To: Design team
Subject: Kick-off, interactive walking spider toy

Our client, a consumer toy brand, wants a battery spider for its autumn range. It should scuttle over the floor, react to people and climb a thread. The brand will have it made under contract at 150,000 a year. Any competent toy factory must be able to build it without skilled adjustment on the line. It sells as a mid-priced gift, so cost matters in every piece, but it must not look cheap.

What it must do:
- Walk on its eight legs at 0.08 m/s or more on a hard floor, and cope with short-pile rugs.
- Stand without power. Children will want to pose the legs by hand, and no pose may make the legs collide in walking.
- Hang from its thread, travel at least 500 mm down and up at 30 mm/s or more, and stay at any height without power.
- Show simple expressions with its eyes, light its back in four colours, make sounds, and notice a hand 400 mm away.
- Survive a leg being held or forced while it walks, and a sharp tug on the thread.

Limits:
- At most 350 by 350 mm on the floor and 110 mm high, in any leg pose.
- At most 650 g with cells.
- A 4.5 V supply from household cells that the family can replace, about 3 W in play, and two hours' play from a set.
- For children of six and over, to EN 71, ASTM F963 and IEC 62115. The cells must be reachable only with a tool, and hair and fingers must be kept out of the gears.

Processes, suppliers and the way it works inside are open. Please come back with a layout, the loads behind it, and a frank list of what still needs testing.

## Design

**What the weight does to the legs and the thread**

I set a mass budget of 499 g without cells. Adding up the pieces gives nearer 520 g, and 590 g with three AA cells, so I size for 590 g, or 5.8 N. Two cases govern:

- Walking: four feet share the weight, 1.45 N each. As an abuse case, one foot takes all 5.8 N.
- Hanging: the thread carries 5.8 N steadily, and more when tugged.

**One motor for eight legs**

| Choice | Option | Result |
|---|---|---|
| Leg drive | Two small servos per leg | 16 servos at about 9 g are 144 g, over a fifth of the mass limit, with a lead into every hip |
| | One motor per side | Can steer, which nobody asks for, and needs a second motor and reduction |
| | **One motor, eight cranks** | Chosen: the gears fix the gait |
| Hip | One ball pivot 31 mm from the crank | A middle foot strides 4 × 102 / 31 = 13 mm, so 0.05 m/s: too slow |
| | One ball pivot at 16.5 mm | Strides well, but lifts as far as it strides, at twice the crank torque |
| | **Upright pivot at 16.5 mm, level pivot at 31 mm** | Chosen: long stride, low lift |
| Thread | Spur gears only | The hanging weight can turn them back |
| | **Worm, then one spur stage** | Chosen: should hold without power |

**Hips that swing and lift from one crank**

Each crank has a 2 mm throw and holds the ball on the hip block's tail. Its fore-and-aft motion turns a carrier on two upright pins, about 7° each way. Its rise and fall rocks the block on a level stud, 3.7° each way. A middle foot strides up to 28 mm and lifts up to 13 mm.

Hips sit 22 mm apart. Cranks of 28 teeth and idlers of 16, at module 0.5, fill that pitch exactly: (28 + 16) × 0.5 = 22 mm. Neighbouring cranks are set half a turn apart, so four feet are always due on the floor.

The front feet point forward, and a foot lifts only in proportion to how far it stands outboard of its lift stud. Splayed just 1° from straight ahead, a front foot would be 19 mm outboard and lift 4 × 19 / 31 = 2.5 mm. The weight settles the toy about 2.5 mm on its standing legs, so that foot would hardly leave the floor. The front splay range therefore starts at 17°, where the foot is 52 mm outboard and lifts 4 × 52 / 31 = 6.7 mm, some 4 mm of it net. Hip play eats into that directly, so I run the stud in reamed cheeks, and put a free roller under each shoulder, 3.2 mm off the floor, to catch the belly on soft ground.

**Torque for walking**

A loaded middle foot puts at most 1.45 N × 102 mm = 0.15 N m on its hip. Over the 31 mm lever that is 4.8 N at the ball, and 9.5 mN m on the crank. Four such feet need 38 mN m before friction. I rate the cross shaft at 55 mN m, with peaks of 90.

Stages of 10:40, 10:40 and 10:50 give 80:1. At 120 rpm the motor turns at 9,600 rpm and gives 55 / 80 / 0.75 = 0.9 mN m. A 130-size motor with a free speed of 13,000 rpm is then at about a quarter of its stall torque, and the peaks take less than half.

A sprung face ratchet joins the output gear to the shaft. Its spring presses with about 11 N on 45° ridges at a mean radius of 5.4 mm. That is 60 mN m without friction. Greased acetal, at a friction of about 0.15, makes it 60 × 1.15 / 0.85 = 81 mN m, less than the peaks, so the spring must be wound for about 16 N to reach 120. The current limit of 1 A and the controller deal with a leg that is merely held.

**Legs a child can pose**

Each upper leg clamps on an upright peg, where a key stops its splay: 17 to 33° from straight ahead in front, 83 to 97°, 112 to 116°, and 151 to 167° behind. These stops are set to keep neighbours apart in walking. The knee folds 12° by hand against an O-ring, and the toy's weight presses it on its stop, so the knee needs no power to stand. Lower legs are polypropylene, to bend where stiffer plastic might snap.

**The thread**

The worm drives a 40-tooth wheel, then 10:37, 148:1 in all. The last stage carries the weight, so it has module 0.6 and is 5 mm wide. At 9,600 rpm the spool turns at 65 rpm and winds π × 11.6 × 65 / 60 = 39 mm/s.

The load is 5.8 N × 6.4 mm = 37 mN m on the second layer. With about 30 % efficiency the motor must give 0.8 mN m, against 1 rated and 2 at peak. The worm's lead angle is 4.8°, so it holds if tooth friction exceeds about 0.08.

A spring presses the spool on a felt ring with 24 N. At a friction of 0.35 and a mean radius of 8 mm it slips at 67 mN m, which is 11.6 N on the thread's first layer, twice the weight, and 10.5 N on the second, or up to 14 N with the spring's own friction. When the hanger comes home it pushes a guide onto a stop switch.

**Eyes, back and senses**

Two 5 by 7 red matrices form the eyes. Infrared lamps shine through the eye masks, and a receiver sits in the brow. Fifteen colour lamps on the main board light a diffuser under a clear ribbed window. A 28 mm speaker plays through the chin.

**Materials and processes**

At 150,000 a year, moulds pay for nearly every shape.

| Pieces | Material | Process |
|---|---|---|
| Chassis, back shell, chin, battery door, head with eye rings and masks, upper legs, hip caps, gear and winch housings | ABS | Injection moulding |
| Lower legs | PP | Injection moulding |
| Carriers, hip blocks | PA6-GF30 | Injection moulding; the blocks' cheeks are reamed |
| Gears other than the motor pinion, clutch dog, cranks, spool, rollers, cord guide, hanger | Acetal | Injection moulding |
| Back and eye windows, cheek lenses | PC | Injection moulding |
| Diffuser, light ring | HIPS | Injection moulding |
| Motor pinion, worm | Brass | Turning; the pinion is hobbed, the worm's thread chased |
| Cross shaft | Free-cutting steel | Sawn from hexagon bar |
| Studs, stud caps, carrier pins | Cold-heading steel | Cold heading |
| Battery contacts | Spring steel, nickel finish | Stamping |
| Clutch springs | Spring steel | Coiling |
| Drag washer | Felt | Die cutting |
| Circuit boards | FR4 | Board assembly |

The moulds ask for drafted walls, rounded inside corners and gates whose rests rub on nothing. Motors, speaker, switches, matrices, cells, O-rings, straight pins and screws are bought.

**Leads**

The main board's leads end in keyed plugs, and none enters a leg. Cells, motors, switches and speaker differ in connector series, so none can be plugged in for another. The eye board shares the motors' series, but with six ways. The two motor leads can still be swapped, and so can the two switch leads, so their colours differ: orange and blue for the walking motor, violet and white for the winch; green and grey for the mode switch, yellow and black for the stop switch. The main board has each plug's colours printed beside it.

**Building and opening it**

1. Fit contacts, door nut and power switch to the chassis.
2. Lay the gears in the open gear case from the cross shaft outward. Notches show which crank sockets point down. Grease, close with the deck, and lower the drive in.
3. Rivet each hip block to its carrier on the bench, push the pair in through the flank, and pin it from above and below.
4. Add winch, main board, head, speaker and chin. Plug in the leads.
5. Screw on the back, then the legs.

The back and chin come off with screws from below; the head's screws lie behind the chin. The hip and knee rivets do not come apart for service.

**Check against the brief**

| Target | Verdict |
|---|---|
| 0.08 m/s on a hard floor | To be tested: 4 strides/s × 28 mm = 0.11 m/s before slip, but only the second pair strides that far; the rest, at about 18 to 24 mm, must slip. At 18 mm it would be 0.07 m/s; if the rear feet hold it back that far, the cranks need more throw |
| Short-pile rugs | To be tested: at the inner splay stop the front feet lift 6.7 mm, less 2.5 mm of settling, or about 4 mm net. The weak spot is the rear legs at 167°: their feet, 44 mm outboard, then lift least, 4 × 44 / 31 = 5.7 mm or about 3 mm net; if they drag, their stop must come in from 167° |
| Stands without power | To be tested: the knees rest on stops, but the weight can push back through the walking gears; if the toy sinks, the drive needs a brake |
| Poses never collide | Splay stops provided; every combination to be tested |
| 500 mm at 30 mm/s | Travel met, 600 mm, or about 525 mm with two turns left on the spool; 39 mm/s to be tested under load |
| Holds height without power | To be tested with greased teeth; if it creeps, a thicker worm will lower the lead angle |
| Expressions, four colours, sound | To be tested; matrices and speaker are drawn, but the colour and infrared lamps and the boards' circuits are not in the model yet |
| Hand at 400 mm | To be tested, also in sunlight |
| Held leg, tugged thread | Both clutches to be tested. One jammed leg can take the walking clutch's whole 120 mN m, or 120 / 2 = 60 N at its ball; the hip's tail must be worked out for that |
| 350 × 350 × 110 mm | Met: about 320 × 305 × 96 mm at the worst pose |
| 650 g | Likely but not shown: the estimate of 590 g is under a tenth below the limit, so the first samples must be weighed |
| 4.5 V, 3 W, two hours | Voltage met; two hours missed at a steady 3 W: the cells average about 3.6 V under load, so they need 0.83 A and 1.7 Ah, but alkaline AA cells give about 1.2 Ah at that current, or 1.4 hours. The controller's program therefore dims lamps and rests motors, to average 1.2 × 3.6 / 2 = 2.2 W; to be tested |
| Cells behind a tool | Met: screwed door |
| Toy standards | To be tested; the gears are enclosed |
| Build without skilled adjustment | To be proved in a pilot run |
| Mid-price cost | Not costed; parts and assembly must be priced before moulds are ordered |

Three points stay open. The walking clutch needs its stronger spring, and even then slips only about a third above the walking peaks, so the drive depends on its grease. The rollers may touch the floor briefly as the feet change over; if that slows the toy, they must sit higher. A stop switch at the bottom of its tolerance may not trip; then the felt slips while the motor turns on at 67 / 148 / 0.3 = 1.5 mN m, under half its stall torque, which the current may not betray. The controller therefore also ends any winding after 25 s; the full 600 mm take 600 / 30 = 20 s at the slowest speed allowed. That only limits the slipping: the guide still needs more travel, or the switch a closer tolerance.

design.py (build123d, millimetres) builds the pieces and their assembly, and ends with product, the parts list, where each made piece names the folder of its shop programs. Its other words: bodies: what moves as one, the first standing still; joins: how the copies of a body hold; joints: a tree, each at 0 in the pose drawn; stops: copies that meet at the end of a range; loops: pins that close a linkage; couples: gears, screws, belts and cables; followers: pushed along until they touch; cables: drawn only; order: each copy with the way it comes from, and how far; show: about six seconds of the product at work; yearly: how many are made in a year; spec: the ratings, loads, sizes and flows of such a product; drives: what moves each axis. Part 1 of 3:

FILE: design.py
"""Interactive walking spider toy: eight crank-driven legs, dot-matrix eyes, a lit back and a winch in the tail.

Pieces are drawn in the spider's own frame: X forward, Y to its left, Z up, the origin amid the hips, on the floor that it stands on under its own weight.
"""

import functools
import math
from bisect import bisect
from itertools import accumulate

from build123d import *


STANCE = 2.5  # its weight settles the spider by so much on its legs, which are drawn unloaded
FACING = Pos(0, 0, STANCE) * Rot(0, 0, -90)  # the spider looks along -y
SIDES = (1, -1)  # left, right
CUT = Mode.SUBTRACT

# Mouldings and their screws
WALL = 1.6
THIN = 1.2  # walls of the gear cases
DRAFT, SHUT_OFF = 0.7, 3  # of walls, and of edges where a mould's halves meet
COVE, THIN_COVE, SMALL_COVE = WALL / 2, THIN / 2, 0.5  # radii of inside corners
GATE_SINK = 0.6  # the pocket or flat that takes a gate's rest
SCREW, SCREW_HEAD, SHORT, LONG = 2.6, 4.9, 8, 10
PILOT, CLEAR, CORE_DRAFT = 2.08, 2.9, 0.6
BOSS = 5.4
WELL, WELL_BORE, WEB = 7.8, 5.4, 1.4  # a hollow post that takes a screw's head
SPIGOT, SPIGOT_PLAY = 1, 0.5  # how far a boss enters its well, and its play there
TIGHT, SNUG, PRESSED = 0.08, 0.03, 0.04  # interference of keyed hubs, of bought pins and parts, and of headed pins and studs
RUN, SLIP = 0.2, 0.1  # play of moulded journals, and of steel pins and pieces that are glued, staked or shut in
STAKE_H = 0.8  # height of a heat-staked head

# Abdomen. Rows: x, half width, bottom, top, fullness
BELLY, SEAM = 12.5, 53
BACK = [(-116, 12, 46, 60.5, 2.6), (-111, 21, 41, 64.5, 2.8), (-103, 30, 37.5, 68, 3.1), (-89, 38.5, 36, 72.3, 3.5), (-70, 44, 37, 75, 4), (-45, 45, 37, 75, 4),
        (-20, 45, 37, 74, 4), (0, 44, 37, 72, 4), (20, 43, 37, 67, 4), (36, 42, 37, 63, 4), (43, 40, 37, 61, 4), (49.5, 34, 38, 59, 4)]
TAIL, NECK = BACK[0][0], BACK[-1][0]
TUB_REAR, TUB_Y, TUB_CORNER, TUB_DRAFT = -97, 37.3, 26, 1.5
SHOULDER_X, NOSE_X, NOSE_Y = (42, 48.5), 75, 27
SLOT_W, SLOT_Z = 7.5, 24  # the flank's slots
BUMP_AT, BUMP = (-64, 30), (5, 9, 1.4)  # the oval boss on each rear flank: x, z; its width, height and stand
DOWEL_AT, DOWEL = (0, 40.4), (7, 44.5, 3)  # the boss under each rim: x, y; its diameter and foot, and the diameter of the dowel in it
WINDOW = [(-93, 0), (-89, 14), (-77, 26), (-57, 33), (-33, 35), (-10, 33), (12, 29), (29, 24), (42, 17), (46, 0)]
LIGHT_LINE = [(-85, 0), (-80, 13), (-66, 23), (-45, 28), (-22, 26), (-2, 19), (12, 10), (20, 0)]
LIGHT_WIDE = 3.5
SURROUND = (2.2, 0.6)  # the sunk rim round the window: width and depth
RIBS, RIB_PITCH, RIB_WIDE, RIB_ANGLE, RIB_DEPTHS = 38, 3.2, 2.1, -45, (-0.3, 0.9)  # depths of crest and trough below the skin
PANE, DIFFUSER, LIGHT_RING = 2.7, (4.1, 5.3), (2.9, 4)  # top and underside, below the skin
TAB = (2.5, DIFFUSER[0])  # the window's tabs
WINDOW_PEGS = [(x, s * y) for x, y in ((-90, 19), (-48, 36.6), (-6, 34.8), (36, 25)) for s in SIDES]
LIGHT_PEGS = [(-45, 26.2), (-45, -26.2), (-83.2, 0), (18.2, 0)]
PEG, PEG_HEAD, PEG_PLAY = 2.4, 4, 0.5
TAIL_SCREWS = [(-99, s * 23) for s in SIDES]
SHOULDER_SCREWS = [(22, s * 32.6) for s in SIDES]

# Head. Rows as above
HEAD_MID, HEAD_SEAM, HOOD_REAR, HOOD_WALL, FACE_WALL, FACE_DRAFT = 41, 88, 50, 2.3, 1.7, 1.5
FACE = [(HEAD_SEAM, 40.5, 12.5, 79, 3.3), (95, 39.8, 13, 77, 2.95), (100.5, 38.8, 14.2, 73.5, 2.6), (105, 36.5, 16.8, 69.5, 2.3), (110, 30, 22, 63, 2.2), (113.5, 19.5, 29, 55, 2),
        (115.5, 9, 36, 47, 2), (116, 1.5, 40, 42, 2)]
HOOD = [(HOOD_REAR, 33.5, 19, 76, (5.8, 3.3)), (53, 35, 17.5, 76.5, (5.2, 3.3)), (63, 37.5, 15, 77.5, (4.1, 3.3)), (76, 39.5, 13.2, 78.4, (3.5, 3.3)), FACE[0]]
CROWN = [(48, 36, 20, 77.5, 3.6), (58, 38, 20, 80, 3.3), (68, 38.5, 20, 80, 3.3), (80, 39, 20, 79, 3.4)]
SCOOP = [(48, 69), (66, 60), (81, 51), (85, 38), (84, 20)]  # the crease under each ear: x, z
SCOOP_DEEP = 1
BUTTON_Y, BUTTON_FRONT, BUTTON_Z, BUTTON_PUSH = 25, 78, 70.5, 0.35
EYE_Y, EYE_Z, RING_D, RING_BORE, RING_PROUD = 20, 39, 34.6, 29, 1.3
EYE_FLOOR, EYE_GLASS_D, EYE_GLASS, EYE_SEAT_D = 101, 30.6, 1.1, 31.1
EYE_FLAT = EYE_GLASS_D / 2 - GATE_SINK  # of window and mask, behind the ring
RING_PEG, RING_PEG_HEAD, RING_PEG_Z = 1.5, 2.6, [EYE_Z + s * 16.4 for s in SIDES]
DOT_PITCH, DOT_D, DOTS = 2.54, 1.6, (7, 5)
MATRIX, MATRIX_ROWS = (17.8, 12.7, 6.3), 7.62  # 0.7 inch 5 x 7 display
EYE_BOARD_X = EYE_FLOOR - MATRIX[2]
EYE_BOARD, EYE_BOARD_Z, EYE_CORNER = (62, 34), 40, 7
EYE_SCREWS = [(0, 27), (0, 53)]  # y, z
EYE_PLUG, SENSOR_PADS = (16, 53), [(-8, 53.5), (-11.6, 53.5)]  # y, z
EMITTER_AT = (0, 10.5)  # the infrared lamp, from the middle of an eye
CHEEK_EYES, CHEEK_D = [(89.5, 29.5, 68), (96.5, 31, 58.5)], 7.2  # floor x, y, z
CHEEK_PIT = 2.4  # takes the rest of a lens' gate
LIP = 0.3  # rounds the rims of the eyes' sockets, which would end in a feather edge
BROW_Z, BROW_X, BROW_D = 73, 91, 3
FANG_Y, FANG_TIP = 13, 6.5
FACE_SCREWS = [(s * y, z) for y, z in ((21, 64.5), (14, 19.2)) for s in SIDES]
HEAD_SCREWS, HEAD_SEAT = [(70.4, s * 12.5) for s in SIDES], 58.6
HOOD_OPEN_X, HOOD_OPEN_Y, HOOD_OPEN_Z = 77, 28.3, (25, 58)  # its front, its half width there, and its height in front and behind

# Belly
CHIN_X, CHIN_Y, CHIN_Z = (38, 77), 26.5, 7
CHIN_SCREWS = [(53, s * 19.5) for s in SIDES]
SPEAKER_X, SPEAKER_Z = 55, 9.3
SKID_X, SKID_Y, SKID_Z, SKID_CHEEKS, SKID_GAP = (24.5, 42), 33.5, 3.6, (2.1, 1.5), 4.4
ROLLER_X, ROLLER_Z, ROLLER_D = 35, 7.6, 8.8
ROLLER_W, ROLLER_DISH = SKID_GAP - 2 * GATE_SINK, (2, 3.4)  # the dish in each side, from radius to radius
CELL_D, CELL_L, CELL_PITCH, CELL_Z = 14.3, 50.3, 14.7, 20.8  # IEC LR6
BAY_X, BAY_Y, BAY_TOP = (-65.5, -11), 22.5, 28.8
BAY_MID = sum(BAY_X) / 2
DOOR_X, DOOR_THICK, DOOR_SCREW_X, HOOK_Y, HOOK_W = (-77, -5), 1.4, -72, 11, 8
STRIP, LEAF_W, LEAF, LEAF_BENDS, BEND_R = 0.25, 6, (5.8, 1.5), (100, -42), 1.5  # battery contacts
CONTACT_GAP, CONTACT_FLANGE, CONTACT_PEG = 3.4, 13, 2  # a cell bends each leaf back by 0.85
STAKE_D, STAKE_HEAD = 1.9, 3.6  # the pegs through the contacts, and their heads once heat staked
LINK_W, LINK_LEAVES, LINK_HOLES = CELL_PITCH + LEAF_W, [-CELL_PITCH / 2, CELL_PITCH / 2], [(0, 6), (0, 10.5)]
END_W, END_LEAVES, END_HOLES = 11.4, [-1.5], [(3.2, 6), (3.2, 10.5)]
TAG_W, TAG_L, TAG_HOLE = 2, 3.3, 1  # an end contact's solder tag: width, straight length, hole
TAG_AT = ((END_W - TAG_W) / 2, CONTACT_FLANGE + BEND_R + STRIP / 2)
POWER_X, POWER_BODY, POWER_TRAVEL = -86, (6.9, 12.7, 8), 4

# Hips
HIP_PITCH = 22
HIP_X = [HIP_PITCH * (1.5 - k) for k in range(4)]
HIPS = [(k, s) for k in range(4) for s in SIDES]
BALL_Y, SWING_Y, LIFT_Y, SPLAY_Y = 17, 33.5, 48, 65  # crank ball, carrier, level stud, barrel
LIFT_Z, SHAFT_Z = 32, 40
THROW, BALL_D, BALL_FLAT, TAIL_D = 2, 4.4, 1.2, 3.4
CARRIER_Z, CARRIER_W, CARRIER_Y = (SLOT_Z + SLIP, 47.9), 7.1, (-3.6, 2.6)
PIVOT_D, PIVOT_L, PIVOT_HEAD, PIVOT_GRIP, PIVOT_WELL = 2.5, 7.5, (3.7, 0.8), 4, 4  # a carrier's pins, their length in deck and chassis, the lower one's well
PIVOTS = [(x, s * SWING_Y) for x in HIP_X for s in SIDES]
HIP_W, HIP_R, NECK_W = 14, 7, 12
ARM_W, ARM_Z, ARM_EYE, ARM_EYE_R = 5.4, (24.8, 35.6), 7, 4.2  # a carrier's arm, and the width and radius of its eye
BARREL_D, BARREL_Z, LEDGE_Z = 13.4, (-5, 7), -8.2
SPLAY_PEG, KEY_HALF, KEY_H = 8.2, 10, 3  # the peg in the barrel, and its key
CAP_D, CAP_H = 10.4, 2
CAP_SEAT, CAP_BOSS, CAP_KEY, DRAW = 0.6, BOSS, (1.4, 1.8), 0.3  # the cap's screw draws it on the barrel, across this gap to the peg
STUD_HOLE, STUD_HEAD, STUD_EDGE = 4, (8.4, 1.2), 0.4
STUD_D, STUD_L = STUD_HOLE - 0.05, HIP_W - 2 * STUD_HEAD[1]  # runs in a hip's reamed cheeks
POINT, KNURL_L = (0.6, 25), 3  # length and angle of a pin's point, length of its knurl
RIVET_D, RIVET_L, RIVET_MOUTH = 2.3, 6, (2.45, 2.6)  # the shank of a stud's cap; the bore's wider mouth keeps the stud from swelling in the cheek

# Legs: degrees from straight ahead, the knee's reach and rise, the lower leg's turn
LEG_NAMES = ("Front", "Second", "Third", "Rear")
LEGS = [(25, 47.5, 28, 3), (83, 45, 33.5, 8), (116, 46.5, 42, 0), (159, 58, 31, 26)]
SPLAYS = [(17, 33), (83, 97), (112, 116), (151, 167)]  # the stops, between which no leg meets its neighbour in walking
THIGH_ROOT = (3, -1)
THIGH = [(0, 3.8, -4, 3.5), (0.18, 5.4, -7, 5), (0.62, 7.3, -7.6, 8.8), (0.94, 6.4, -6, 8.2)]  # share of the length, half width, bottom, top
CHANNEL_W = 8.4
KNEE_R, KNEE_W, EYE_R, TONGUE_W, FORK_GAP, FOLD = 7.3, HIP_W, 5.2, 4.4, 4.8, 12
O_RING, GLAND = (3.8, 1), (STUD_D + 1.6, 1.4)  # a knee's friction ring, and its recess, which squeezes it by a fifth
GATE_FLAT = 4.6  # from the knee's axis: the tongue's flat, where a gate's rest does not rub
# Blades of the lower legs: z and x of the outer face from the knee, width, thickness
FRONT_BLADES = [[(19.5, 5, 4, 2), (16, 9.5, 11, 3.8), (6, 18.5, 16, 4.4), (-9, 28.5, 14.5, 4.6), (-24, 38, 10.5, 5), (-37, 48.5, 8, 5.6), (-47, 59.5, 6, 6.4),
                 (-53, 68.5, 5, 6.6), (-55, 69.5, 2, 2)]]
FRONT_WEB = [(0, 6), (2, -6), (10, -10.5), (19, -16), (27, -22.5), (39.5, -32)]
BLADES = [[(15, 9, 2.2, 1.6), (10, 11, 7.5, 3), (-2, 14, 12, 4), (-13, 16, 10.5, 3.6), (-23, 17, 3, 2)],
          [(-25.5, 17.3, 4.5, 3), (-29, 18, 9, 4.4), (-37, 18.8, 8, 4.4), (-46, 20, 6, 4.4), (-54, 23, 4.8, 4.4), (-61, 28, 4.6, 5), (-65, 32.5, 4.2, 5.4), (-66.5, 31.5, 2, 2)]]
WEB_LINE = [(0, 6), (2.5, -6), (4.5, -13), (7.2, -19), (10.2, -24), (12.2, -31), (17, -44)]
WEB_T = 4.5

# Walking drive
MODULE, PRESSURE, BACKLASH, SHIFT, FACE_W = 0.5, 20, 0.06, 0.3, 3
PINION_T, WHEEL_T, OUTPUT_T, CRANK_T, IDLER_T = 10, 40, 50, 28, 16
SHAFT_X = HIP_X[1]
SLOW_X = SHAFT_X + MODULE * (OUTPUT_T + PINION_T) / 2
FAST_X = SLOW_X + MODULE * (WHEEL_T + PINION_T) / 2
MOTOR_X = FAST_X + MODULE * (WHEEL_T + PINION_T) / 2
IDLER_X = [x - HIP_PITCH / 2 for x in HIP_X[:-1]]
SLOW_Y, FAST_Y, MOTOR_Y, PINION_Y, PINION_L = 5.5, 9.5, 3.5, 6, 4.5  # outer faces of the two wheels, the motor's front, the pinion
PIN_D, PIN_L, PIN_Y = 2, 16, -3.7
WHEEL_DISH = (3.8, 7.8, 1.4)  # of a compound gear: from radius to radius, and its depth
WHEEL_GATE, GATE_RELIEF = 2, 6  # the radius at which it is fed, and the recess round its pin in which the gate's rest runs free
PRESS_BORE = PIN_D - 0.02  # bored: tight on a motor's shaft
TRAIN_Y, CRANK_HUB, CRANK_STUB, IDLER_STUB = (14, 17.5), 11.2, 6, 3
STUB_Y, CASE_Y, CASE_X, TROUGH = 10, 19.6, 42.5, 8
HUB_END, HUB_FLATS = CASE_Y + 1.2, 9  # a crank is held and timed by the flats on its hub's end
HEX, SHAFT_L = 3, 27
DOG_D, SLEEVE_D, RATCHET, CLUTCH_SPRING = 14, 5, (8, 0.7), (6.8, 0.7, 6.2)  # teeth and their height; spring's outside, wire, fitted length
RIDGE_R, RIDGE_PLAY = (4.2, 6.6), 0.3  # the dog's ridges, from radius to radius, and the room at each end in the output gear's pockets
WASHER, WASHER_Y, SLEEVE_HEAD = (5.3, 10, 1), FACE_W / 2 + CLUTCH_SPRING[2], 6.6  # ISO 7089 M5, and the staked head over it
MOTOR_D, MOTOR_FLATS, MOTOR_L, MOTOR_SHAFT = 20.1, 15.1, 25, 9  # 130 can
DECK_Z, DECK_X, DECK_Y, WING = SHAFT_Z + TROUGH, 39, 36.5, 2.2
DECK_SCREWS, DECK_SEAT = [(-22, s * 27) for s in SIDES], 43
CASE_SCREWS = [(-22, 0), (47.5, 18), (62.5, -21)]
TOWER_X, TOWER_TOP, MODE_Z, STEM = 64, 69, 54, (6.2, 7.6)
BOARD_X, BOARD_Z, BOARD_T, BOARD_CORNER = -31, 53, 1.6, 1
BOARD = [(-65, 6), (-73, 14), (-88, 14), (-88, 21), (-58, 30), (-8, 30), (20, 13), (20, 5), (-5, 5)]  # its left half, round spool and output gear
LAMPS = [(-82, 18), (-64, 23), (-43, 27), (-21, 27), (-1, 19), (14, 10)]  # under the light ring's left half
MIDDLE_LAMPS = (-60, -38, -17)
BOARD_SCREWS, BOARD_RESTS, LID_RESTS = [(-11, 23), (-35, -23)], [(-11, -23), (-35, 23)], [(-57, -14), (-64, 15)]
PITCHES = {"EH": 2.5, "PH": 2, "ZH": 1.5, "PicoBlade": 1.25}  # of JST's and Molex's plugs
PLUG_TOP = BOARD_Z + BOARD_T + 6
PLUGS = {"walk": (-12, -17), "mode": (-12, -9.5), "speaker": (-12, -2), "eyes": (-12, 10), "battery": (-50, -18), "winch": (-50, -10), "stop": (-50, -2)}
SERIES = {"battery": "EH", "walk": "PH", "winch": "PH", "mode": "ZH", "stop": "ZH", "speaker": "PicoBlade", "eyes": "PH"}

# Winch
WINCH_Z, WINCH_DEEP, WINCH_HIGH, WINCH_TOP, LID_TOP = 41.6, MOTOR_FLATS / 2, 8.6, 60.6, 63.6  # the worm; the rooms under and over it; the ceiling and the boss over the spool
WORM_X, WORM_D, WINCH_MOTOR_Y = -55, 6, -4
WORM_Z = (4.4, 8, 16, 17, 19.5)  # from the motor: hub, both ends of the thread, shoulder, tip
WORM_Y = [WINCH_MOTOR_Y + z for z in WORM_Z]
LEAD, WORM_TIP, WORM_ROOT, WORM_HUB, WORM_FLAT = math.pi * MODULE, WORM_D + 2 * MODULE, WORM_D - 2.5 * MODULE, 4.5, 0.38
WHEEL_AT = (WORM_X - (WORM_D + MODULE * WHEEL_T) / 2, (WORM_Y[1] + WORM_Y[2]) / 2)
SMALL_T, SPOOL_T, SPOOL_WAY = 10, 37, 215
SPOOL_MODULE, SPOOL_FACE = 0.6, 5  # the last stage carries the spider's weight
SPOOL_AT = tuple(c + SPOOL_MODULE * (SMALL_T + SPOOL_T) / 2 * f(math.radians(SPOOL_WAY)) for c, f in zip(WHEEL_AT, (math.cos, math.sin)))
GEAR_Z, SPOOL_PIN, SPOOL_ROOM, SLEEVE_WAIST = WINCH_Z + 2, (3, 28), 24, 7
GEAR_TOP = GEAR_Z + SPOOL_FACE
SPOOL_PIN_Z, WHEEL_PIN_Z = WINCH_Z - WINCH_DEEP + 0.4, WINCH_Z - WINCH_DEEP + 1.5  # the pins' lower ends
FELT = (20, 12, 1)
SPOOL_Z, CORE_D, CORE_W, FLANGE_D = GEAR_TOP + FELT[2], 11, 5, SPOOL_ROOM - 1.2  # the cord is too thick to slip past a flange
SPOOL_H, KNOT_AT, KNOT_HOLE = WALL + CORE_W + THIN, (0, 7.4), 1  # the knot lies on the upper flange, with 3.2 mm of room
SPRING_Z = SPOOL_Z + WALL
DRAG_SPRING = (7.6, 0.9, CORE_W + THIN + 0.4)  # presses the spool on the felt with 24 N: it slips at twice the toy's weight
WINCH_SCREWS, WINCH_EAR = [(-74, 26), (-76, -20)], (-47, 8)
CORD, CORD_D = 600, 0.6
CORD_PER_DEGREE, WINCH_RATIO = math.pi * (CORE_D + CORD_D) / 360, WHEEL_T * SPOOL_T / SMALL_T
GUIDE_D, GUIDE_X, GUIDE_TRAVEL, GUIDE_DISC = 5, -109.6, 3.1, (12, 1.4)
STOP_AT = (GUIDE_X + GUIDE_DISC[1] + 9, -8.5)  # the disc starts against the switch's lever, and ends 0.9 mm past its operating point
CORD_EXIT, HANGER_DROP = (TAIL - GUIDE_TRAVEL - 2.2, 0, SEAM), 9

# Bought speaker
SPEAKER_D = 28  # outside diameter
SPEAKER_H = 5  # depth over all
SPEAKER_RIM = 2  # width of the gasket on the rim
SPEAKER_RIM_H = 0.6  # gasket thickness
SPEAKER_TRAY = 2.6  # basket depth, rim to floor
SPEAKER_FLOOR = 22  # diameter of the basket's floor
SPEAKER_CUP = 13.5  # magnet cup diameter
SPEAKER_VENT = 2.2  # vents in the floor

# Bought roller pin, ISO 8746
GROOVED_L, GROOVED_OVER, GROOVED_HEAD, GROOVED_TIP = 8, 2.15, (3.5, 1.2), 0.6  # length, size over the ridges, head, taper

# Bought mode switch
TACT_W, TACT_BODY_H, TACT_H, TACT_BUTTON = 6, 3.5, 5, 3.5  # body both ways, its height, height over the button, the button's diameter
TACT_PITCH, TACT_LEG, TACT_PIN, TACT_SPAN = (6.5, 4.5), 0.7, 3.5, 7  # terminals: apart, wide, long, and over their kinks


# Features that many pieces share

def tan(angle):
    return math.tan(math.radians(angle))


def polar(radius, angle):
    return radius * math.cos(math.radians(angle)), radius * math.sin(math.radians(angle))


def both_sides(x, y):
    return [(x, s * y) for s in SIDES]


def tapered(sketch, z0, z1, draft=DRAFT, plane=Plane.XY):
    """Solids that have the sketch's size at z0 and shrink by the draft on the way to z1."""
    wires = [face.outer_wire() for face in sketch.faces()]
    ends = [w.offset_2d(-abs(z1 - z0) * tan(draft), kind=Kind.INTERSECTION) if draft else w for w in wires]
    return [plane.location * Solid.make_loft([Pos(0, 0, z0) * a, Pos(0, 0, z1) * b], ruled=True) for a, b in zip(wires, ends)]


def box(x0, x1, y0, y1, z0, z1, r=0, draft=DRAFT, plane=Plane.XY):
    """A drafted block, with corners of radius r."""
    with BuildSketch() as outline:
        with Locations(((x0 + x1) / 2, (y0 + y1) / 2)):
            RectangleRounded(abs(x1 - x0), abs(y1 - y0), r) if r else Rectangle(abs(x1 - x0), abs(y1 - y0))
    return tapered(outline.sketch, z0, z1, draft, plane)[0]


def slab(x0, x1, y0, y1, z0, z1, r=0, draft=DRAFT, plane=Plane.XY):
    """A drafted block with true flat faces, whose edges take fillets."""
    wide, long, high = abs(x1 - x0), abs(y1 - y0), abs(z1 - z0)
    less, base = high * tan(draft), Plane(((x0 + x1) / 2, (y0 + y1) / 2, z0), x_dir=(1, 0, 0), z_dir=(0, z0 - z1, 0))
    wedge = Solid.make_wedge(wide, high, long, less, less, wide - less, long - less)
    wedge = wedge.fillet(r, wedge.edges().group_by(Axis.Y)[1]) if r else wedge
    return plane.location * base.location * Pos(-wide / 2, 0, -long / 2) * wedge


def post(d, z0, z1, at=(0, 0), draft=DRAFT, plane=Plane.XY):
    """A round post or hole, d across at z0, shrinking by the draft on the way to z1."""
    base, high = Plane((*at, z0), z_dir=(0, 0, z1 - z0)), abs(z1 - z0)
    return plane.location * (Solid.make_cone(d / 2, d / 2 - high * tan(draft), high, base) if draft else Solid.make_cylinder(d / 2, high, base))


def posts(points, *sizes, **words):
    return [post(*sizes, at=p, **words) for p in points]


def rounded_from(solid, mouth, radius, axis=Axis.Z):
    """The solid with all its edges rounded but those of its flat end at mouth."""
    return solid.fillet(radius, [e for e in solid.edges() if abs(e.center().dot(axis.direction) - mouth) > 1e-3])


def inside_corners(part, where=lambda edge: True):
    """The sharp edges at which two of the part's faces meet in an inside corner, as runs that hang together."""
    normals, runs = {}, []
    for face in part.faces():
        for edge in face.edges().filter_by(lambda e: e.length > 0.02).filter_by(where):
            normal = face.normal_at(edge @ 0.5)
            if normals.setdefault(edge, normal).cross(normal).dot(edge % 0.5) > 0.5:
                met = [run for run in runs if set(edge.vertices()) & {v for e in run for v in e.vertices()}]
                runs = [run for run in runs if run not in met] + [sum(met, [edge])]
    return runs


def coved(part, radius, where=lambda edge: True):
    """The part with its inside corners rounded."""
    part = part.solid()
    for run in inside_corners(part, where):
        part = part.fillet(radius, run)
    return part


def level(z):
    """Picks the edges that lie at that height."""
    return lambda edge: all(abs((edge @ t).Z - z) < 1e-3 for t in (0, 0.3, 1))


def axle(d, x, z, y0, y1):
    """A plain round along Y."""
    return Solid.make_cylinder(d / 2, abs(y1 - y0), Plane((x, y0, z), z_dir=(0, y1 - y0, 0)))


def two_sided(sketch, half, plane, draft=DRAFT):
    """The sketch drawn to both sides of its plane, which is the parting."""
    return tapered(sketch, 0, half, draft, plane) + tapered(sketch, 0, -half, draft, plane)


def sector(r0, r1, a0, a1, z0, z1):
    """A piece of a ring, from angle a0 to a1."""
    with BuildSketch(Plane.XZ) as cut:
        with Locations(((r0 + r1) / 2, (z0 + z1) / 2)):
            Rectangle(r1 - r0, z1 - z0)
    return Rot(0, 0, a0) * Solid.revolve(cut.sketch.face(), a1 - a0, Axis.Z)


def well_holes(points, seat, mouth, plane=Plane.XY, spigot=True):
    """What is hollow in a screw's well that opens at mouth, and whose web carries a boss at seat."""
    way = math.copysign(1, seat - mouth)
    holes = posts(points, WELL_BORE, seat - way * WEB, mouth - way, draft=-DRAFT, plane=plane) + posts(points, CLEAR, seat - way * (WEB + 0.5),
                                                                                                       seat + way * 0.5, draft=0, plane=plane)
    return holes + (posts(points, BOSS + SPIGOT_PLAY, seat, seat + way * (SPIGOT + 0.1), draft=0, plane=plane) if spigot else [])


def stakes(points, d, head, root, face, staked, plane=Plane.XY):
    """Pegs that stand down from root, through a piece whose far side lies at face; as moulded, or with their heads heat staked."""
    pegs = posts(points, d, root, face - STAKE_H * (1 if staked else (head / d) ** 2), draft=0, plane=plane)
    return pegs + (posts(points, head, face, face - STAKE_H, draft=0, plane=plane) if staked else [])


def pin_seat(d, floor, mouth, at, plane=Plane.XY):
    """Grips the lowest 4 mm of a pin."""
    return [post(d - SNUG, floor, floor + 4, at, 0, plane), post(d - SNUG, floor + 4, mouth, at, -CORE_DRAFT, plane)]


def pointed(d, length):
    """A pin's shank, down from z = 0."""
    return [post(d, 0, POINT[0] - length, draft=0), post(d, POINT[0] - length, -length, draft=POINT[1])]


def funnel(d, mouth, way, at=(0, 0), plane=Plane.XY, wide=0.4):
    """The lead-in of a hole that runs that way along the plane's Z."""
    return post(d + 2 * wide, mouth, mouth + way * (wide + 0.1), at, 45, plane)


def teeth(count, shift=0.0, gap_first=False, module=MODULE):
    """An involute wheel's outline, with a tooth or a gap on the X axis."""
    pitch, slope = module * count / 2, math.radians(PRESSURE)
    base, tip, root = pitch * math.cos(slope), pitch + module * (1 + shift), pitch - module * (1.25 - shift)
    involute = lambda a: math.tan(a) - a
    half = lambda r: math.degrees((module * (math.pi / 2 + 2 * shift * math.tan(slope)) - BACKLASH) / (2 * pitch) + involute(slope) - involute(math.acos(min(base / r, 1))))
    low, step, edges = max(base, root), 360 / count, []
    for k in range(count):
        at = (k + gap_first / 2) * step
        for side in SIDES:
            edges.append(Edge.make_three_point_arc(*(polar(r, at + side * half(r)) for r in (low, 0.6 * low + 0.4 * tip, tip))))
            if low > root:
                edges.append(Edge.make_line(polar(root, at + side * half(low)), polar(low, at + side * half(low))))
        edges.append(Edge.make_line(polar(tip, at - half(tip)), polar(tip, at + half(tip))))
        edges.append(Edge.make_line(polar(root, at + half(low)), polar(root, at + step - half(low))))
    return Face(Wire(edges))


# Sculpted bodies

def section(x, half, z0, z1, above, below, mid, side):
    """The outline across X at x, widest at mid. Fullness 2 is an ellipse, 6 nearly square. side: only the half above or below."""
    edges, steps = [], 12
    for high, power in ((z1 - mid, above), (z0 - mid, below)):
        lean, turns = tan(1.5) * abs(high) * abs(side), [k * math.pi / 400 for k in range(401)]
        rise = [math.sin(t) ** (2 / power) if 0 < k < 400 else 0 for k, t in enumerate(turns)]
        fine = [Vector(x, (half - lean * r) * math.copysign(abs(math.cos(t)) ** (2 / power), math.cos(t)), mid + high * r) for t, r in zip(turns, rise)]
        run = [0, *accumulate((b - a).length for a, b in zip(fine, fine[1:]))]
        spots = [(bisect(run, s := run[-1] * k / steps) - 1, s) for k in range(1, steps)]
        points = [fine[0], *(fine[i] + (fine[i + 1] - fine[i]) * ((s - run[i]) / (run[i + 1] - run[i])) for i, s in spots), fine[-1]]
        ways = [Vector(0, -lean, way * high).normalized() * (run[-1] / steps) for way in (1, -1)]
        edges.append(Edge.make_spline(points, ways, parameters=list(range(steps + 1)), scale=False))
    return Wire([edges[side < 0], Edge.make_line((x, -half, mid), (x, half, mid))] if side else edges)


def even(rows, count):
    """Rows at even steps, on curves that pass through the given ones and never overshoot them."""
    steps = [math.hypot(b[0] - a[0], max(abs(v - u) for u, v in zip(a[1:4], b[1:4]))) for a, b in zip(rows, rows[1:])]
    rates = [[(v - u) / h for u, v in zip(a, b)] for a, b, h in zip(rows, rows[1:], steps)]
    slopes = [rates[0], *([2 * p * q / (p + q) if p * q > 0 else 0 for p, q in zip(a, b)] for a, b in zip(rates, rates[1:])), rates[-1]]
    for i in range(count):
        s, k = i * sum(steps) / (count - 1), 0
        while k < len(steps) - 1 and s > steps[k]:
            s, k = s - steps[k], k + 1
        t, h = s / steps[k], steps[k]
        yield [(1 + 2 * t) * (1 - t) ** 2 * a + t * (1 - t) ** 2 * h * p + t * t * (3 - 2 * t) * b + t * t * (t - 1) * h * q
               for a, b, p, q in zip(rows[k], rows[k + 1], slopes[k], slopes[k + 1])]


def body(rows, mid, side=0, at=Plane.XY, count=20):
    """A smooth solid along X through rows (x, half width, bottom, top, fullness). mid: the widest line's height, or one for each row."""
    mids = mid if isinstance(mid, list) else [mid] * len(rows)
    full = [(*row[:4], *(row[4] if isinstance(row[4], tuple) else (row[4], row[4])), m) for row, m in zip(rows, mids)]
    return Solid.make_loft([at.location * section(*row, side) for row in even(full, count)])


def inside(rows, wall, start, end):
    """The rows of the room within a wall; start and end move its first and last row along X."""
    near = [(rows[max(k - 1, 0)], rows[min(k + 1, len(rows) - 1)]) for k in range(len(rows))]
    room = [[row[0], *(row[i] + way * wall * math.hypot(1, (b[i] - a[i]) / (b[0] - a[0])) for i, way in ((1, -1), (2, 1), (3, -1))), row[4]] for row, (a, b) in zip(rows, near)]
    room[0][0] += start
    room[-1][0] += end
    return room


@functools.cache
def back(side, wall=0.0):
    """The abdomen's upper or lower half, or the room in it; each reaches a little past the seam."""
    rows = [(*row[:4], (row[4], 2.2)) for row in BACK]
    half = body(inside(rows, wall, wall, 1 if side > 0 else -wall) if wall else rows, SEAM - side * (0.4 + wall / 2), side, count=26)
    return half.split(Plane((TAIL + wall + 0.05, 0, SEAM), z_dir=(1, 0, -side * tan(1.5))))  # draft on the tail's end


@functools.cache
def face_body(wall=0.0):
    """The face, or the room in it."""
    (x0, half, z0, z1, _), tip = FACE[0], FACE[-1][0]
    less = lambda value, centre, size: centre + (value - centre) * (size - wall) / size
    rows = [(less(x, x0, tip - x0), less(w, 0, half), less(a, HEAD_MID, HEAD_MID - z0), less(b, HEAD_MID, z1 - HEAD_MID), n) for x, w, a, b, n in FACE]
    return body([(x0 - wall, *rows[0][1:]), *rows[1:]], HEAD_MID)


def oval(half_line, grow=0.0):
    """The closed curve through the left half's points and their mirror images, grown outward."""
    curve = Edge.make_spline([*half_line, *((x, -y) for x, y in half_line[-2:0:-1])], periodic=True)
    if grow:
        curve = Edge.make_spline([curve @ (k / 28) + (curve % (k / 28)).cross(Vector(0, 0, -1)) * grow for k in range(28)], periodic=True)
    return Face(Wire(curve))


def upright(face):
    """All that lies over the face, through the abdomen's upper half."""
    return Solid.extrude(Pos(0, 0, SEAM + 1) * face, (0, 0, 40))


def sheet(face, top, under):
    """A plate of that outline, curved like the back, between two depths below its skin."""
    skin = back(1).faces().filter_by(lambda f: f.center().Z > SEAM + 5).sort_by(SortBy.AREA)[-1]
    return [Solid.extrude(Pos(0, 0, -top) * patch, (0, 0, top - under)) for patch in skin.intersect(upright(face)).faces()]


def skin_z(x, y):
    return max(p.Z for p, _ in back(1).find_intersection_points(Axis((x, y, 0), (0, 0, 1))))


def gate_pad(x, under):
    """A flat foot under the front edge of a curved sheet, where it is fed."""
    return post(2.6, skin_z(x, 0) - under + 0.7, skin_z(x, 0) - under - 0.7, (x, 0))


def disc(d, at):
    return Face(Wire.make_circle(d / 2, Plane((*at, 0))))


def tabs(size):
    """The pads round the pegs that hold the window and the diffuser."""
    return [disc(size, (x, y * 0.94)) for x, y in WINDOW_PEGS]


# Chassis

def tub(wall=0.0):
    """The lower body, or the room in it."""
    half = [(TUB_REAR, TUB_Y), (SHOULDER_X[0], TUB_Y), (SHOULDER_X[1], NOSE_Y), (NOSE_X, NOSE_Y)]
    with BuildSketch() as plan:
        Polygon(*((x, -y) for x, y in half), *half[::-1], align=None)
        for (x, _), radius in zip(half, (TUB_CORNER, 3, 3, 5)):
            fillet(plan.vertices().filter_by(lambda v: abs(v.X - x) < 1e-6), radius)
        if wall:
            offset(amount=-wall)
    if wall:
        room = Solid.extrude(Pos(0, 0, BELLY + wall) * plan.face(), (0, 0, SEAM + 1 - BELLY))
        return room.draft(room.faces().filter_by(Plane.XY, reverse=True), Plane.XY.offset(BELLY + wall), -TUB_DRAFT)
    solid = tapered(plan.sketch, BELLY, SEAM + 1, -TUB_DRAFT)[0]
    return solid.chamfer(0.6, None, solid.edges().group_by(Axis.Z)[0])


def flank_slots(side):
    """They widen toward the outside, where a slide leaves them"""
    edge = [(SLOT_W / 2 + out * tan(SHUT_OFF), side * (TUB_Y + out)) for out in (-2.5, 12)]
    with BuildSketch() as plan:
        with Locations(*((x, 0) for x in HIP_X)):
            Polygon(*(edge + [(-x, y) for x, y in edge[::-1]])[::side], align=None)
    return tapered(plan.sketch, SLOT_Z, SEAM + 4, -DRAFT)


def bump(side):
    with BuildSketch() as outline:
        with Locations(BUMP_AT):
            SlotOverall(BUMP[1], BUMP[0], rotation=90)
    pad = tapered(outline.sketch, -side * TUB_Y, -side * (TUB_Y + 0.5 + BUMP[2]), 5, Plane.XZ)[0]
    return pad.fillet(0.8, pad.edges().group_by(Axis.Y)[-(side > 0)])


def neck_notch():
    """Lets the eye board's lead out of the nose."""
    return box(NOSE_X - 1.5, NOSE_X + 4, 17.5, 22, 44, SEAM + 4, draft=-SHUT_OFF)


def contact_places():
    """Where the link contacts and the end contacts lie under the bay's ceiling; a contact's leaves point along its -Y."""
    rear = lambda y: Pos(BAY_X[0] + CONTACT_GAP, y, BAY_TOP) * Rot(0, 0, -90) * Rot(0, 180, 0)
    both = lambda place: [place, Pos(BAY_MID, 0) * Rot(0, 0, 180) * Pos(-BAY_MID, 0) * place]
    return both(rear(-CELL_PITCH / 2)), both(rear(CELL_PITCH - END_LEAVES[0]))


def contact_points(holes, places):
    return [tuple((place * Pos(*hole)).position)[:2] for place in places for hole in holes]


def guide_way(side):
    """The cord guide's half bearing, in the shell or the chassis."""
    ends = slab(TAIL - 1, GUIDE_X + 1, -GUIDE_D, GUIDE_D, SEAM - side, SEAM + side * GUIDE_D, draft=SHUT_OFF)
    return (post(GUIDE_D + RUN, TAIL - 2, GUIDE_X + 2, (0, SEAM), 0, Plane.YZ) & ends).solid()


def guide_rib(side):
    """The rib that carries the cord guide's inner end, in the shell or the chassis."""
    return box(GUIDE_X - WALL, GUIDE_X, -7, 7, SEAM, SEAM + side * 16, draft=-DRAFT) & back(side, WALL / 2)


def make_chassis(staked=True):
    floor = BELLY + WALL
    links, ends = contact_places()
    with BuildPart() as chassis:
        add(tub())
        add(back(-1))
        add([tub(WALL)], mode=CUT)
        add(back(-1, WALL), mode=CUT)
        split(bisect_by=Plane.XY.offset(SEAM), keep=Keep.BOTTOM)
        add(coved(chassis.part, COVE, lambda e: e.center().X < 0 and e.center().Z > floor + 1), mode=Mode.REPLACE)  # under the tail
        for s in SIDES:  # the skids, each two cheeks round a roller
            for way, thick in zip((-1, 1), SKID_CHEEKS):
                cheek = box(*SKID_X, s * (SKID_Y + way * SKID_GAP / 2), s * (SKID_Y + way * (SKID_GAP / 2 + thick)), floor - 0.4, SKID_Z)
                low = cheek.edges().group_by(Axis.Z)[0].filter_by(Axis.Y).sort_by(Axis.X)
                cheek = cheek.fillet(7, [low[0]])
                add(cheek.fillet(2, [cheek.edges().group_by(Axis.Z)[0].filter_by(Axis.Y).sort_by(Axis.X)[-1]]))
        add([axle(PIN_D, ROLLER_X, ROLLER_Z, s * (SKID_Y - 5), s * (SKID_Y + 5)) for s in SIDES], mode=CUT)  # cored through the outer cheeks
        add([bump(s) for s in SIDES])
        add(posts(both_sides(*DOWEL_AT), DOWEL[0], SEAM, DOWEL[1]))
        add(posts(both_sides(*DOWEL_AT), DOWEL[2] + SPIGOT_PLAY, SEAM + 1, DOWEL[1] + WALL, draft=0), mode=CUT)  # takes the shell's dowel
        # battery bay
        add(slab(BAY_X[0] - WALL, BAY_X[1] + WALL, -BAY_Y - WALL, BAY_Y + WALL, floor - 0.5, BAY_TOP + WALL, r=2))
        add(slab(-DECK_X - 1, -DECK_X, -BAY_Y - 0.8, -DECK_Y, DECK_Z, floor - 0.5, draft=-DRAFT))  # keeps the battery lead off the rear hip
        # wells for the screws of deck, shell, head and winch
        wells = [(DECK_SCREWS, DECK_SEAT, True), (SHOULDER_SCREWS, DECK_Z, False), (HEAD_SCREWS, HEAD_SEAT, False), (WINCH_SCREWS, WINCH_Z - WEB, False)]
        add([p for points, seat, spigot in wells for p in posts(points, WELL, seat + SPIGOT * spigot, floor - 0.5, draft=-DRAFT)])
        add([slab(x, NOSE_X + 2, y - 3.6, y + 3.6, SEAM, floor - 0.5, draft=-DRAFT) & tub(WALL / 2) for x, y in HEAD_SCREWS])  # these run into the nose
        # posts under the carriers, bosses of the chin, the speaker's seat and the power switch's pocket
        px, py = POWER_BODY[0] / 2, POWER_BODY[1] / 2
        add(posts(PIVOTS, PIVOT_WELL + 2 * WEB, SLOT_Z, floor - 0.5, draft=-DRAFT) + posts(CHIN_SCREWS, BOSS, floor + 5.6, floor - 0.5, draft=-DRAFT))
        add([post(SPEAKER_D, BELLY + 0.5, SPEAKER_Z + 1.1, (SPEAKER_X, 0), 0), slab(POWER_X - px - THIN, POWER_X + px + THIN, -py - THIN, py + THIN, floor - 0.5, floor + 3)])
        from_floor = lambda e: abs(e.bounding_box().min.Z - floor) < 0.01 and (level(floor)(e) or e.center().X > 1 - DECK_X)
        add(coved(chassis.part, COVE, lambda e: from_floor(e) or level(BELLY)(e) and e.is_closed), mode=Mode.REPLACE)
        rib_end = lambda x, y, z: -DECK_X - 2 < x < 1 - DECK_X and y < -BAY_Y and z > floor + COVE
        add(coved(chassis.part, SMALL_COVE, lambda e: rib_end(*e.center())), mode=Mode.REPLACE)
        # in the tail: wells for the shell's screws, the cord guide's rib and the stop switch's posts
        pegs = [(STOP_AT[0], STOP_AT[1] + s * 3.25) for s in SIDES]
        add([guide_rib(-1), *(p & back(-1, WALL / 2) for p in posts(TAIL_SCREWS, WELL, SEAM, 35, draft=-DRAFT) + posts(pegs, 3.6, SEAM - 2.9, 35, draft=-DRAFT))])
        roots = chassis.edges(Select.LAST)
        add(coved(chassis.part, SMALL_COVE, lambda e: e in roots), mode=Mode.REPLACE)
        add(posts(pegs, 2 - SLIP, SEAM - 3, SEAM + 2.5, draft=0))
        add([*flank_slots(1), *flank_slots(-1), neck_notch(), guide_way(-1)], mode=CUT)
        add(post(8.6, floor - 0.5, floor + 3.4, (DOOR_SCREW_X, 0)))  # round the door's nut
        bay = slab(*BAY_X, -BAY_Y, BAY_Y, BELLY - 1, BAY_TOP, r=1)
        add(bay.fillet(SMALL_COVE, bay.edges().filter_by(level(BAY_TOP))), mode=CUT)
        add([h for points, seat, spigot in wells for h in well_holes(points, seat, BELLY, spigot=spigot)] + well_holes(TAIL_SCREWS, SEAM - SPIGOT, 38), mode=CUT)
        add(stakes(contact_points(LINK_HOLES, links) + contact_points(END_HOLES, ends), STAKE_D, STAKE_HEAD, BAY_TOP + 0.5, BAY_TOP - STRIP, staked))
        add([place * box(TAG_AT[0] - 1.25, TAG_AT[0] + 1.25, CONTACT_FLANGE - 0.2, TAG_AT[1] + 0.8, 0.5, -WALL - 0.5, draft=0) for place in ends], mode=CUT)  # for the solder tags
        with BuildSketch(Plane.XY.offset(floor + 0.9)):  # the door's nut, ISO 4032 M2.5
            with Locations((DOOR_SCREW_X, 0)):
                RegularPolygon((5 - SNUG) / 2, 6, major_radius=False)
        extrude(amount=3, mode=CUT)
        add([post(2.8, BELLY - 1, floor + 1, (DOOR_SCREW_X, 0), 0), post(6.4, BELLY - 1, BELLY + 0.8, (DOOR_SCREW_X, 0), 0)], mode=CUT)
        add([box(BAY_X[1] + WALL + 0.1, DOOR_X[1] + 0.1, s * HOOK_Y - HOOK_W / 2 - 0.2, s * HOOK_Y + HOOK_W / 2 + 0.2, BELLY - 1, floor + 1, draft=0) for s in SIDES], mode=CUT)
        seat = SLOT_Z - PIVOT_GRIP  # the carriers' lower pins are pressed in from the belly
        add(posts(PIVOTS, PIVOT_WELL, seat, BELLY - 0.5, draft=-DRAFT) + posts(PIVOTS, PIVOT_D - PRESSED, seat, SLOT_Z + 1, draft=0), mode=CUT)
        add([box(POWER_X - px + 0.02, POWER_X + px - 0.02, -py + 0.02, py - 0.02, floor, floor + 4, draft=0),
             box(POWER_X - 2, POWER_X + 2, -4.5, 4.5, BELLY - 1, floor + 1, draft=0)], mode=CUT)
        add(post(SPEAKER_D - 3.4, SPEAKER_Z, floor + 1, (SPEAKER_X, 0), 0), mode=CUT)
        add(posts(CHIN_SCREWS, PILOT, BELLY, floor + 6, draft=CORE_DRAFT), mode=CUT)
    return chassis.part


def neck_plane():
    """The back shell's front end, which leans so that the mould's halves can shut there."""
    return Plane((NECK - 0.05, 0, SEAM), x_dir=(0, 1, 0), z_dir=(1, 0, tan(SHUT_OFF)))


def make_back_shell(staked=True):
    with BuildPart() as shell:
        add(back(1))
        add(back(1, WALL), mode=CUT)
        split(bisect_by=Plane.XY.offset(SEAM), keep=Keep.TOP)
        split(bisect_by=neck_plane(), keep=Keep.BOTTOM)
        add(upright(oval(WINDOW)), mode=CUT)
        add(sheet(oval(WINDOW, SURROUND[0]), -1, SURROUND[1]), mode=CUT)
        for points, foot in ((TAIL_SCREWS, SEAM - SPIGOT), (SHOULDER_SCREWS, DECK_Z + WING)):
            for p in points:
                add(post(BOSS, foot, skin_z(*p) + 3, p, -DRAFT) - above_room())
                add(post(PILOT, foot, skin_z(*p) - 2.6, p, CORE_DRAFT), mode=CUT)
        end = DIFFUSER[1] + STAKE_H * (1 if staked else (PEG_HEAD / PEG) ** 2)
        for p in WINDOW_PEGS:  # shouldered pegs, staked under the diffuser
            add([post(PEG + SLIP, skin_z(*p), skin_z(*p) - 12, p, CORE_DRAFT) & room for room in sheet(disc(PEG_HEAD, p), 1.2, end)])
            add(sheet(disc(PEG_HEAD, p), 1, TAB[0]) + (sheet(disc(PEG_HEAD, p), DIFFUSER[1], end) if staked else []))
        add(post(3, SEAM + 3, skin_z(*STOP_AT) - 1, STOP_AT, -DRAFT))  # keeps the stop switch on its pegs
        for x, y in both_sides(*DOWEL_AT):  # dowels, each tied to the wall by a rib
            add([post(DOWEL[2], SEAM + 0.5, SEAM - 4, (x, y)), box(x - 1.6, x + 1.6, y * 0.96, y * 1.1, SEAM, SEAM + 20, draft=-DRAFT) & back(1, WALL / 2)])
        add(guide_rib(1))
        add(guide_way(1), mode=CUT)
    return shell.part


@functools.cache
def above_room():
    """All that lies over the middle of the shell's wall."""
    return box(TAIL - 5, NECK - 2, -60, 60, SEAM + 1, SEAM + 40, draft=0) - back(1, WALL / 2)


def ribbed_block():
    """A block whose top follows the back and carries the round diagonal ribs."""
    rows, turn, sections = list(even(BACK, 200)), Pos((WINDOW[0][0] + WINDOW[-1][0]) / 2, 0) * Rot(0, 0, RIB_ANGLE), []

    def on_back(along, across, depth):
        x, y, _ = (turn * Pos(along, across)).position
        _, half, _, top, power = rows[min(bisect(rows, [max(x, WINDOW[0][0] - 4)]), len(rows) - 1)]
        return Vector(x, y, SEAM - depth + (top - SEAM) * (1 - min(abs(y) / half, 0.87) ** power) ** (1 / power))

    for along in range(-60, 61, 10):
        arcs = [[on_back(along, (k - (RIBS - 1) / 2) * RIB_PITCH + s * RIB_WIDE / 2, RIB_DEPTHS[abs(s)]) for s in (-1, 0, 1)] for k in range(RIBS)]
        foot = [Vector(p.X, p.Y, SEAM - 10) for p in (arcs[-1][2], arcs[0][0])]
        lines = [Edge.make_line(a[2], b[0]) for a, b in zip(arcs, arcs[1:])] + Wire.make_polygon([arcs[-1][2], *foot, arcs[0][0]], close=False).edges()
        sections.append(Wire([Edge.make_bezier(a, b * 2 - (a + c) / 2, c) for a, b, c in arcs] + lines))
    return Solid.make_loft(sections)


def make_back_window():
    with BuildPart() as window:
        add(sheet(oval(WINDOW, -0.2), -3, PANE))
        add(ribbed_block(), mode=Mode.INTERSECT)
        add([tab for face in tabs(9.5) for tab in sheet(face, *TAB)] + [gate_pad(WINDOW[-1][0] - 2, PANE)])
        add(posts(WINDOW_PEGS, PEG + PEG_PLAY, SEAM, SEAM + 30, draft=0), mode=CUT)
    return window.part


def make_diffuser():
    """Spreads the colour lamps' light and hides the works."""
    with BuildSketch() as outline:
        add(oval(WINDOW, 2))
        add(tabs(9.5))
    with BuildPart() as diffuser:
        add([*sheet(outline.face(), *DIFFUSER), gate_pad(WINDOW[-1][0], DIFFUSER[1])])
        add(posts(WINDOW_PEGS, PEG + PEG_PLAY, SEAM - 5, SEAM + 30, draft=0) + posts(LIGHT_PEGS, 2 + PEG_PLAY, SEAM, SEAM + 30, draft=0), mode=CUT)
    return diffuser.part


def make_light_ring():
    """Lies shut in between diffuser and window, on four pegs."""
    with BuildPart() as ring:
        add(sheet(oval(LIGHT_LINE) - oval(LIGHT_LINE, -LIGHT_WIDE), *LIGHT_RING))
        add([post(2, skin_z(*p) - LIGHT_RING[1] + 0.6, skin_z(*p) - DIFFUSER[1] - 0.6, p, 0) for p in LIGHT_PEGS])
    return ring.part


def make_chin():
    with BuildPart() as chin:
        add(box(*CHIN_X, -CHIN_Y, CHIN_Y, BELLY, CHIN_Z, r=9, draft=3))
        fillet(chin.edges().group_by(Axis.Z)[0], 4)
        room = box(CHIN_X[0] + 1.4, CHIN_X[1] - 1.4, 1.4 - CHIN_Y, CHIN_Y - 1.4, BELLY + 0.1, CHIN_Z + 1.4, r=7.6, draft=3)
        add(room.fillet(2.6, room.edges().group_by(Axis.Z)[0]), mode=CUT)
        add([post(SPEAKER_D + 2.2, CHIN_Z + 1, SPEAKER_Z + 0.9, (SPEAKER_X, 0), 0), *posts(CHIN_SCREWS, WELL, BELLY, CHIN_Z + 1, draft=-DRAFT)])
        add([post(SPEAKER_D + 0.2, SPEAKER_Z, BELLY, (SPEAKER_X, 0), 0), post(SPEAKER_D - 4, CHIN_Z + 1.4, BELLY, (SPEAKER_X, 0), 0)], mode=CUT)
        add(well_holes(CHIN_SCREWS, BELLY, CHIN_Z, spigot=False), mode=CUT)
        with Locations((SPEAKER_X, 0, CHIN_Z)):  # grille
            with Locations((0, 0), *(polar(4.5, 60 * k) for k in range(6)), *(polar(9, 30 * k) for k in range(12))):
                Cylinder(1.5, 4, mode=CUT)
    return chin.part

def make_battery_door():
    """Hooks over the floor in front and takes a captive screw behind."""
    with BuildPart() as door:
        add(box(*DOOR_X, -BAY_Y - 1, BAY_Y + 1, BELLY, BELLY - DOOR_THICK, r=3, draft=3))
        add([box(x - 0.6, x + 0.6, 1 - BAY_Y, BAY_Y - 1, BELLY - 0.5, CELL_Z - 7.3) for x in (BAY_MID - 14, BAY_MID + 14)])  # ribs under the cells
        add([box(BAY_X[0] + 4, BAY_X[1] - 1, y - 0.55, y + 0.55, BELLY - 0.5, BELLY + 3.5) for y in (CELL_PITCH / 2, -CELL_PITCH / 2)])  # and between them
        for y in (HOOK_Y, -HOOK_Y):
            add(box(DOOR_X[1] - 1.4, DOOR_X[1], y - HOOK_W / 2, y + HOOK_W / 2, BELLY - 0.5, BELLY + WALL + 0.5, draft=0))
            add(box(DOOR_X[1] - 1.4, DOOR_X[1] + 2.4, y - HOOK_W / 2, y + HOOK_W / 2, BELLY + WALL + 0.1, BELLY + WALL + 1.3, draft=0))
        add(post(2.8, BELLY + 1, BELLY - 3, (DOOR_SCREW_X, 0), 0), mode=CUT)
    return door.part


def contact(width, leaves, holes):
    """A flange on z = 0 with a sprung leaf at each x in leaves."""
    side = Plane.YZ
    with BuildPart() as piece:
        with Locations((0, CONTACT_FLANGE / 2, STRIP / 2)):
            Box(width, CONTACT_FLANGE, STRIP)
        add(posts(holes, CONTACT_PEG, -1, 1, draft=0), mode=CUT)
        with BuildSketch(side) as leaf:
            with BuildLine():
                path = Line((1, STRIP / 2), (0, STRIP / 2))
                for angle, length in zip(LEAF_BENDS, LEAF):
                    path = JernArc(path @ 1, path % 1, BEND_R + STRIP / 2, -angle)
                    path = Line(path @ 1, path @ 1 + (path % 1) * length)
            trace(line_width=STRIP)
        for x in leaves:
            extrude(Pos(x - LEAF_W / 2, 0) * leaf.sketch, LEAF_W, dir=(1, 0, 0))
    return piece.part


def make_link_contact():
    return contact(LINK_W, LINK_LEAVES, LINK_HOLES)


def make_end_contact():
    """Its tag stands up through the bay's ceiling, where the lead is hooked in and soldered."""
    with BuildPart() as piece:
        add(contact(END_W, END_LEAVES, END_HOLES))
        with BuildSketch(Plane.YZ.offset(TAG_AT[0])):
            with BuildLine():
                path = Line((CONTACT_FLANGE - 1, STRIP / 2), (CONTACT_FLANGE, STRIP / 2))
                path = JernArc(path @ 1, path % 1, BEND_R + STRIP / 2, -90)
                Line(path @ 1, path @ 1 + (path % 1) * TAG_L)
            trace(line_width=STRIP)
        extrude(amount=TAG_W / 2, both=True)
        add(axle(TAG_HOLE, TAG_AT[0], TAG_W / 2 - BEND_R - TAG_L, TAG_AT[1] - 1, TAG_AT[1] + 1), mode=CUT)
    return piece.part


def make_roller():
    """Catches the belly on a soft or uneven floor."""
    with BuildPart() as roller:
        Cylinder(ROLLER_D / 2, ROLLER_W)
        chamfer(roller.edges().filter_by(GeomType.CIRCLE), 0.6)
        add([Rot(turn, 0, 0) * dished(ROLLER_W / 2, *ROLLER_DISH, GATE_SINK) for turn in (0, 180)], mode=CUT)
        Hole((GROOVED_OVER + RUN) / 2)
    return roller.part


# Head

def crown_outline(grow=0.0, rear=HOOD_REAR):
    """The button's plan: two arcs from the ears to a round front."""
    with BuildSketch() as plan:
        with BuildLine():
            ear, cheek, tip = (rear, BUTTON_Y + grow + (HOOD_REAR - rear) * 0.2), (BUTTON_FRONT - 5 + grow * 0.8, 13 + grow * 0.6), (BUTTON_FRONT + grow, 0)
            flip = lambda p: (p[0], -p[1])
            front = ThreePointArc(flip(cheek), tip, cheek)
            TangentArc(cheek, ear, tangent=front % 1)
            TangentArc(flip(cheek), flip(ear), tangent=-(front % 0))
            Line(ear, flip(ear))
        make_face()
    return plan.sketch


def crown_notch():
    return tapered(crown_outline(0.3, HOOD_REAR - 3), BUTTON_Z - BUTTON_PUSH - 0.45, 95, -DRAFT)[0]


def hood_opening():
    """The way in for the chassis' nose, whose edges lean where the mould's halves meet, and the cut behind each jaw."""
    (low, high), rear, wall = HOOD_OPEN_Z, HOOD_REAR - 3, HOOD_REAR + WALL + 0.4
    with BuildPart() as opening:
        with BuildSketch(Plane.XZ):
            Polygon((rear, 0), (HOOD_OPEN_X, 0), (HOOD_OPEN_X, low), (wall, high), (rear, high + (wall - rear) * tan(SHUT_OFF)), align=None)
        extrude(amount=45, both=True)
        add(slab(-HOOD_OPEN_Y, HOOD_OPEN_Y, 0, HEAD_SEAT, HOOD_OPEN_X, rear, draft=-SHUT_OFF, plane=Plane.YZ), mode=Mode.INTERSECT)
        with BuildSketch(Plane.XZ):
            with BuildLine():
                Polyline((HOOD_REAR - 1, 38), (rear, 38), (rear, 1), (74, 1), (74, 14))
                ThreePointArc((74, 14), (57, 23), (HOOD_REAR - 1, 38))
            make_face()
        extrude(amount=45, both=True)
    return opening.part


def make_hood():
    upper, lower = FACE_SCREWS[:2], FACE_SCREWS[2:]
    with BuildPart() as scoop:
        with BuildSketch(Plane.XZ):
            with BuildLine():
                Spline(*SCOOP[:3])
                Spline(*SCOOP[2:])
                Polyline(SCOOP[-1], (SCOOP[0][0], SCOOP[-1][1] - 2), SCOOP[0])
            make_face()
        extrude(amount=45, both=True)
        add(body(inside(HOOD, SCOOP_DEEP * 0.8, -3, 1), HEAD_MID), mode=CUT)
    with BuildPart() as within:  # wells for the face's screws, their ribs out to the cheeks, and shelves that rest on the chassis
        add(slab(-45, 45, HEAD_SEAT - 5, BUTTON_Z + 5, HOOD_REAR + 1, HOOD_REAR + WALL, draft=0, plane=Plane.YZ))
        add(posts(upper, WELL, HEAD_SEAM, HOOD_REAR + 1, draft=-DRAFT, plane=Plane.YZ))
        add([slab(y, 2 * y, z - 0.5, z + 0.5, HEAD_SEAM - 2, HOOD_REAR + 1, draft=-DRAFT, plane=Plane.YZ) for y, z in upper])
        add([slab(y - s * 2.6, y + s * 5.4, HEAD_SEAT, HEAD_SEAT + 7.2, x + 2.8, HOOD_REAR + 1, draft=-DRAFT, plane=Plane.YZ) for (x, y), s in zip(HEAD_SCREWS, SIDES)])
        add(coved(within.part, THIN_COVE, lambda e: e.center().X < HEAD_SCREWS[0][0]), mode=Mode.REPLACE)
    with BuildPart() as hood:
        add(body(HOOD, HEAD_MID))
        add(scoop.part, mode=CUT)
        add(body(inside(HOOD, HOOD_WALL, WALL, 1), HEAD_MID) - within.part, mode=CUT)
        add(posts(lower, WELL, HEAD_SEAM, HOOD_OPEN_X, draft=-DRAFT, plane=Plane.YZ))
        for (x, y), s in zip(HEAD_SCREWS, SIDES):  # the shelves are cored from behind
            core = slab(y - s * 1.2, y + s * 3.6, HEAD_SEAT + WALL, HEAD_SEAT + 5.7, x - 2.6, HOOD_REAR - 1, draft=-DRAFT, plane=Plane.YZ)
            add(rounded_from(core, HOOD_REAR - 1, COVE, Axis.X), mode=CUT)
        add(hood_opening(), mode=CUT)
        add(well_holes(upper, HEAD_SEAM - SPIGOT, HOOD_REAR, Plane.YZ) + well_holes(lower, HEAD_SEAM - SPIGOT, HOOD_OPEN_X + 0.9, Plane.YZ), mode=CUT)
        add(posts(HEAD_SCREWS, PILOT, HEAD_SEAT - 1, BUTTON_Z, draft=0), mode=CUT)
        add(crown_notch(), mode=CUT)
        rib_root = lambda x, y, z: x < HEAD_SEAM - 3 and abs(y) > upper[0][0] + WELL - 1 and abs(z - upper[0][1]) < 2
        add(coved(hood.part, SMALL_COVE, lambda e: rib_root(*e.center())), mode=Mode.REPLACE)
    return hood.part


def make_crown_button():
    crown = body(CROWN, HEAD_MID, side=1, count=8)
    with BuildPart() as button:
        add(tapered(crown_outline(), BUTTON_Z, 85))
        add(crown, mode=Mode.INTERSECT)
        add(tapered(crown_outline(-THIN, HOOD_REAR + THIN), BUTTON_Z - 1, 85)[0] & Pos(0, 0, -WALL) * crown, mode=CUT)
        tip = MODE_Z + TACT_H + 0.1  # a cross-shaped stem down to the mode switch
        add([slab(TOWER_X - a / 2, TOWER_X + a / 2, -b / 2, b / 2, tip, 79, draft=-DRAFT) for a, b in ((STEM[0] - 0.5, 1.4), (1.4, STEM[1] - 0.5))])
        add(slab(BUTTON_FRONT - 1, BUTTON_FRONT + 3, -3, 3, BUTTON_Z, 75.6))  # catches under the hood
        add(coved(button.part, THIN_COVE), mode=Mode.REPLACE)
    return button.part
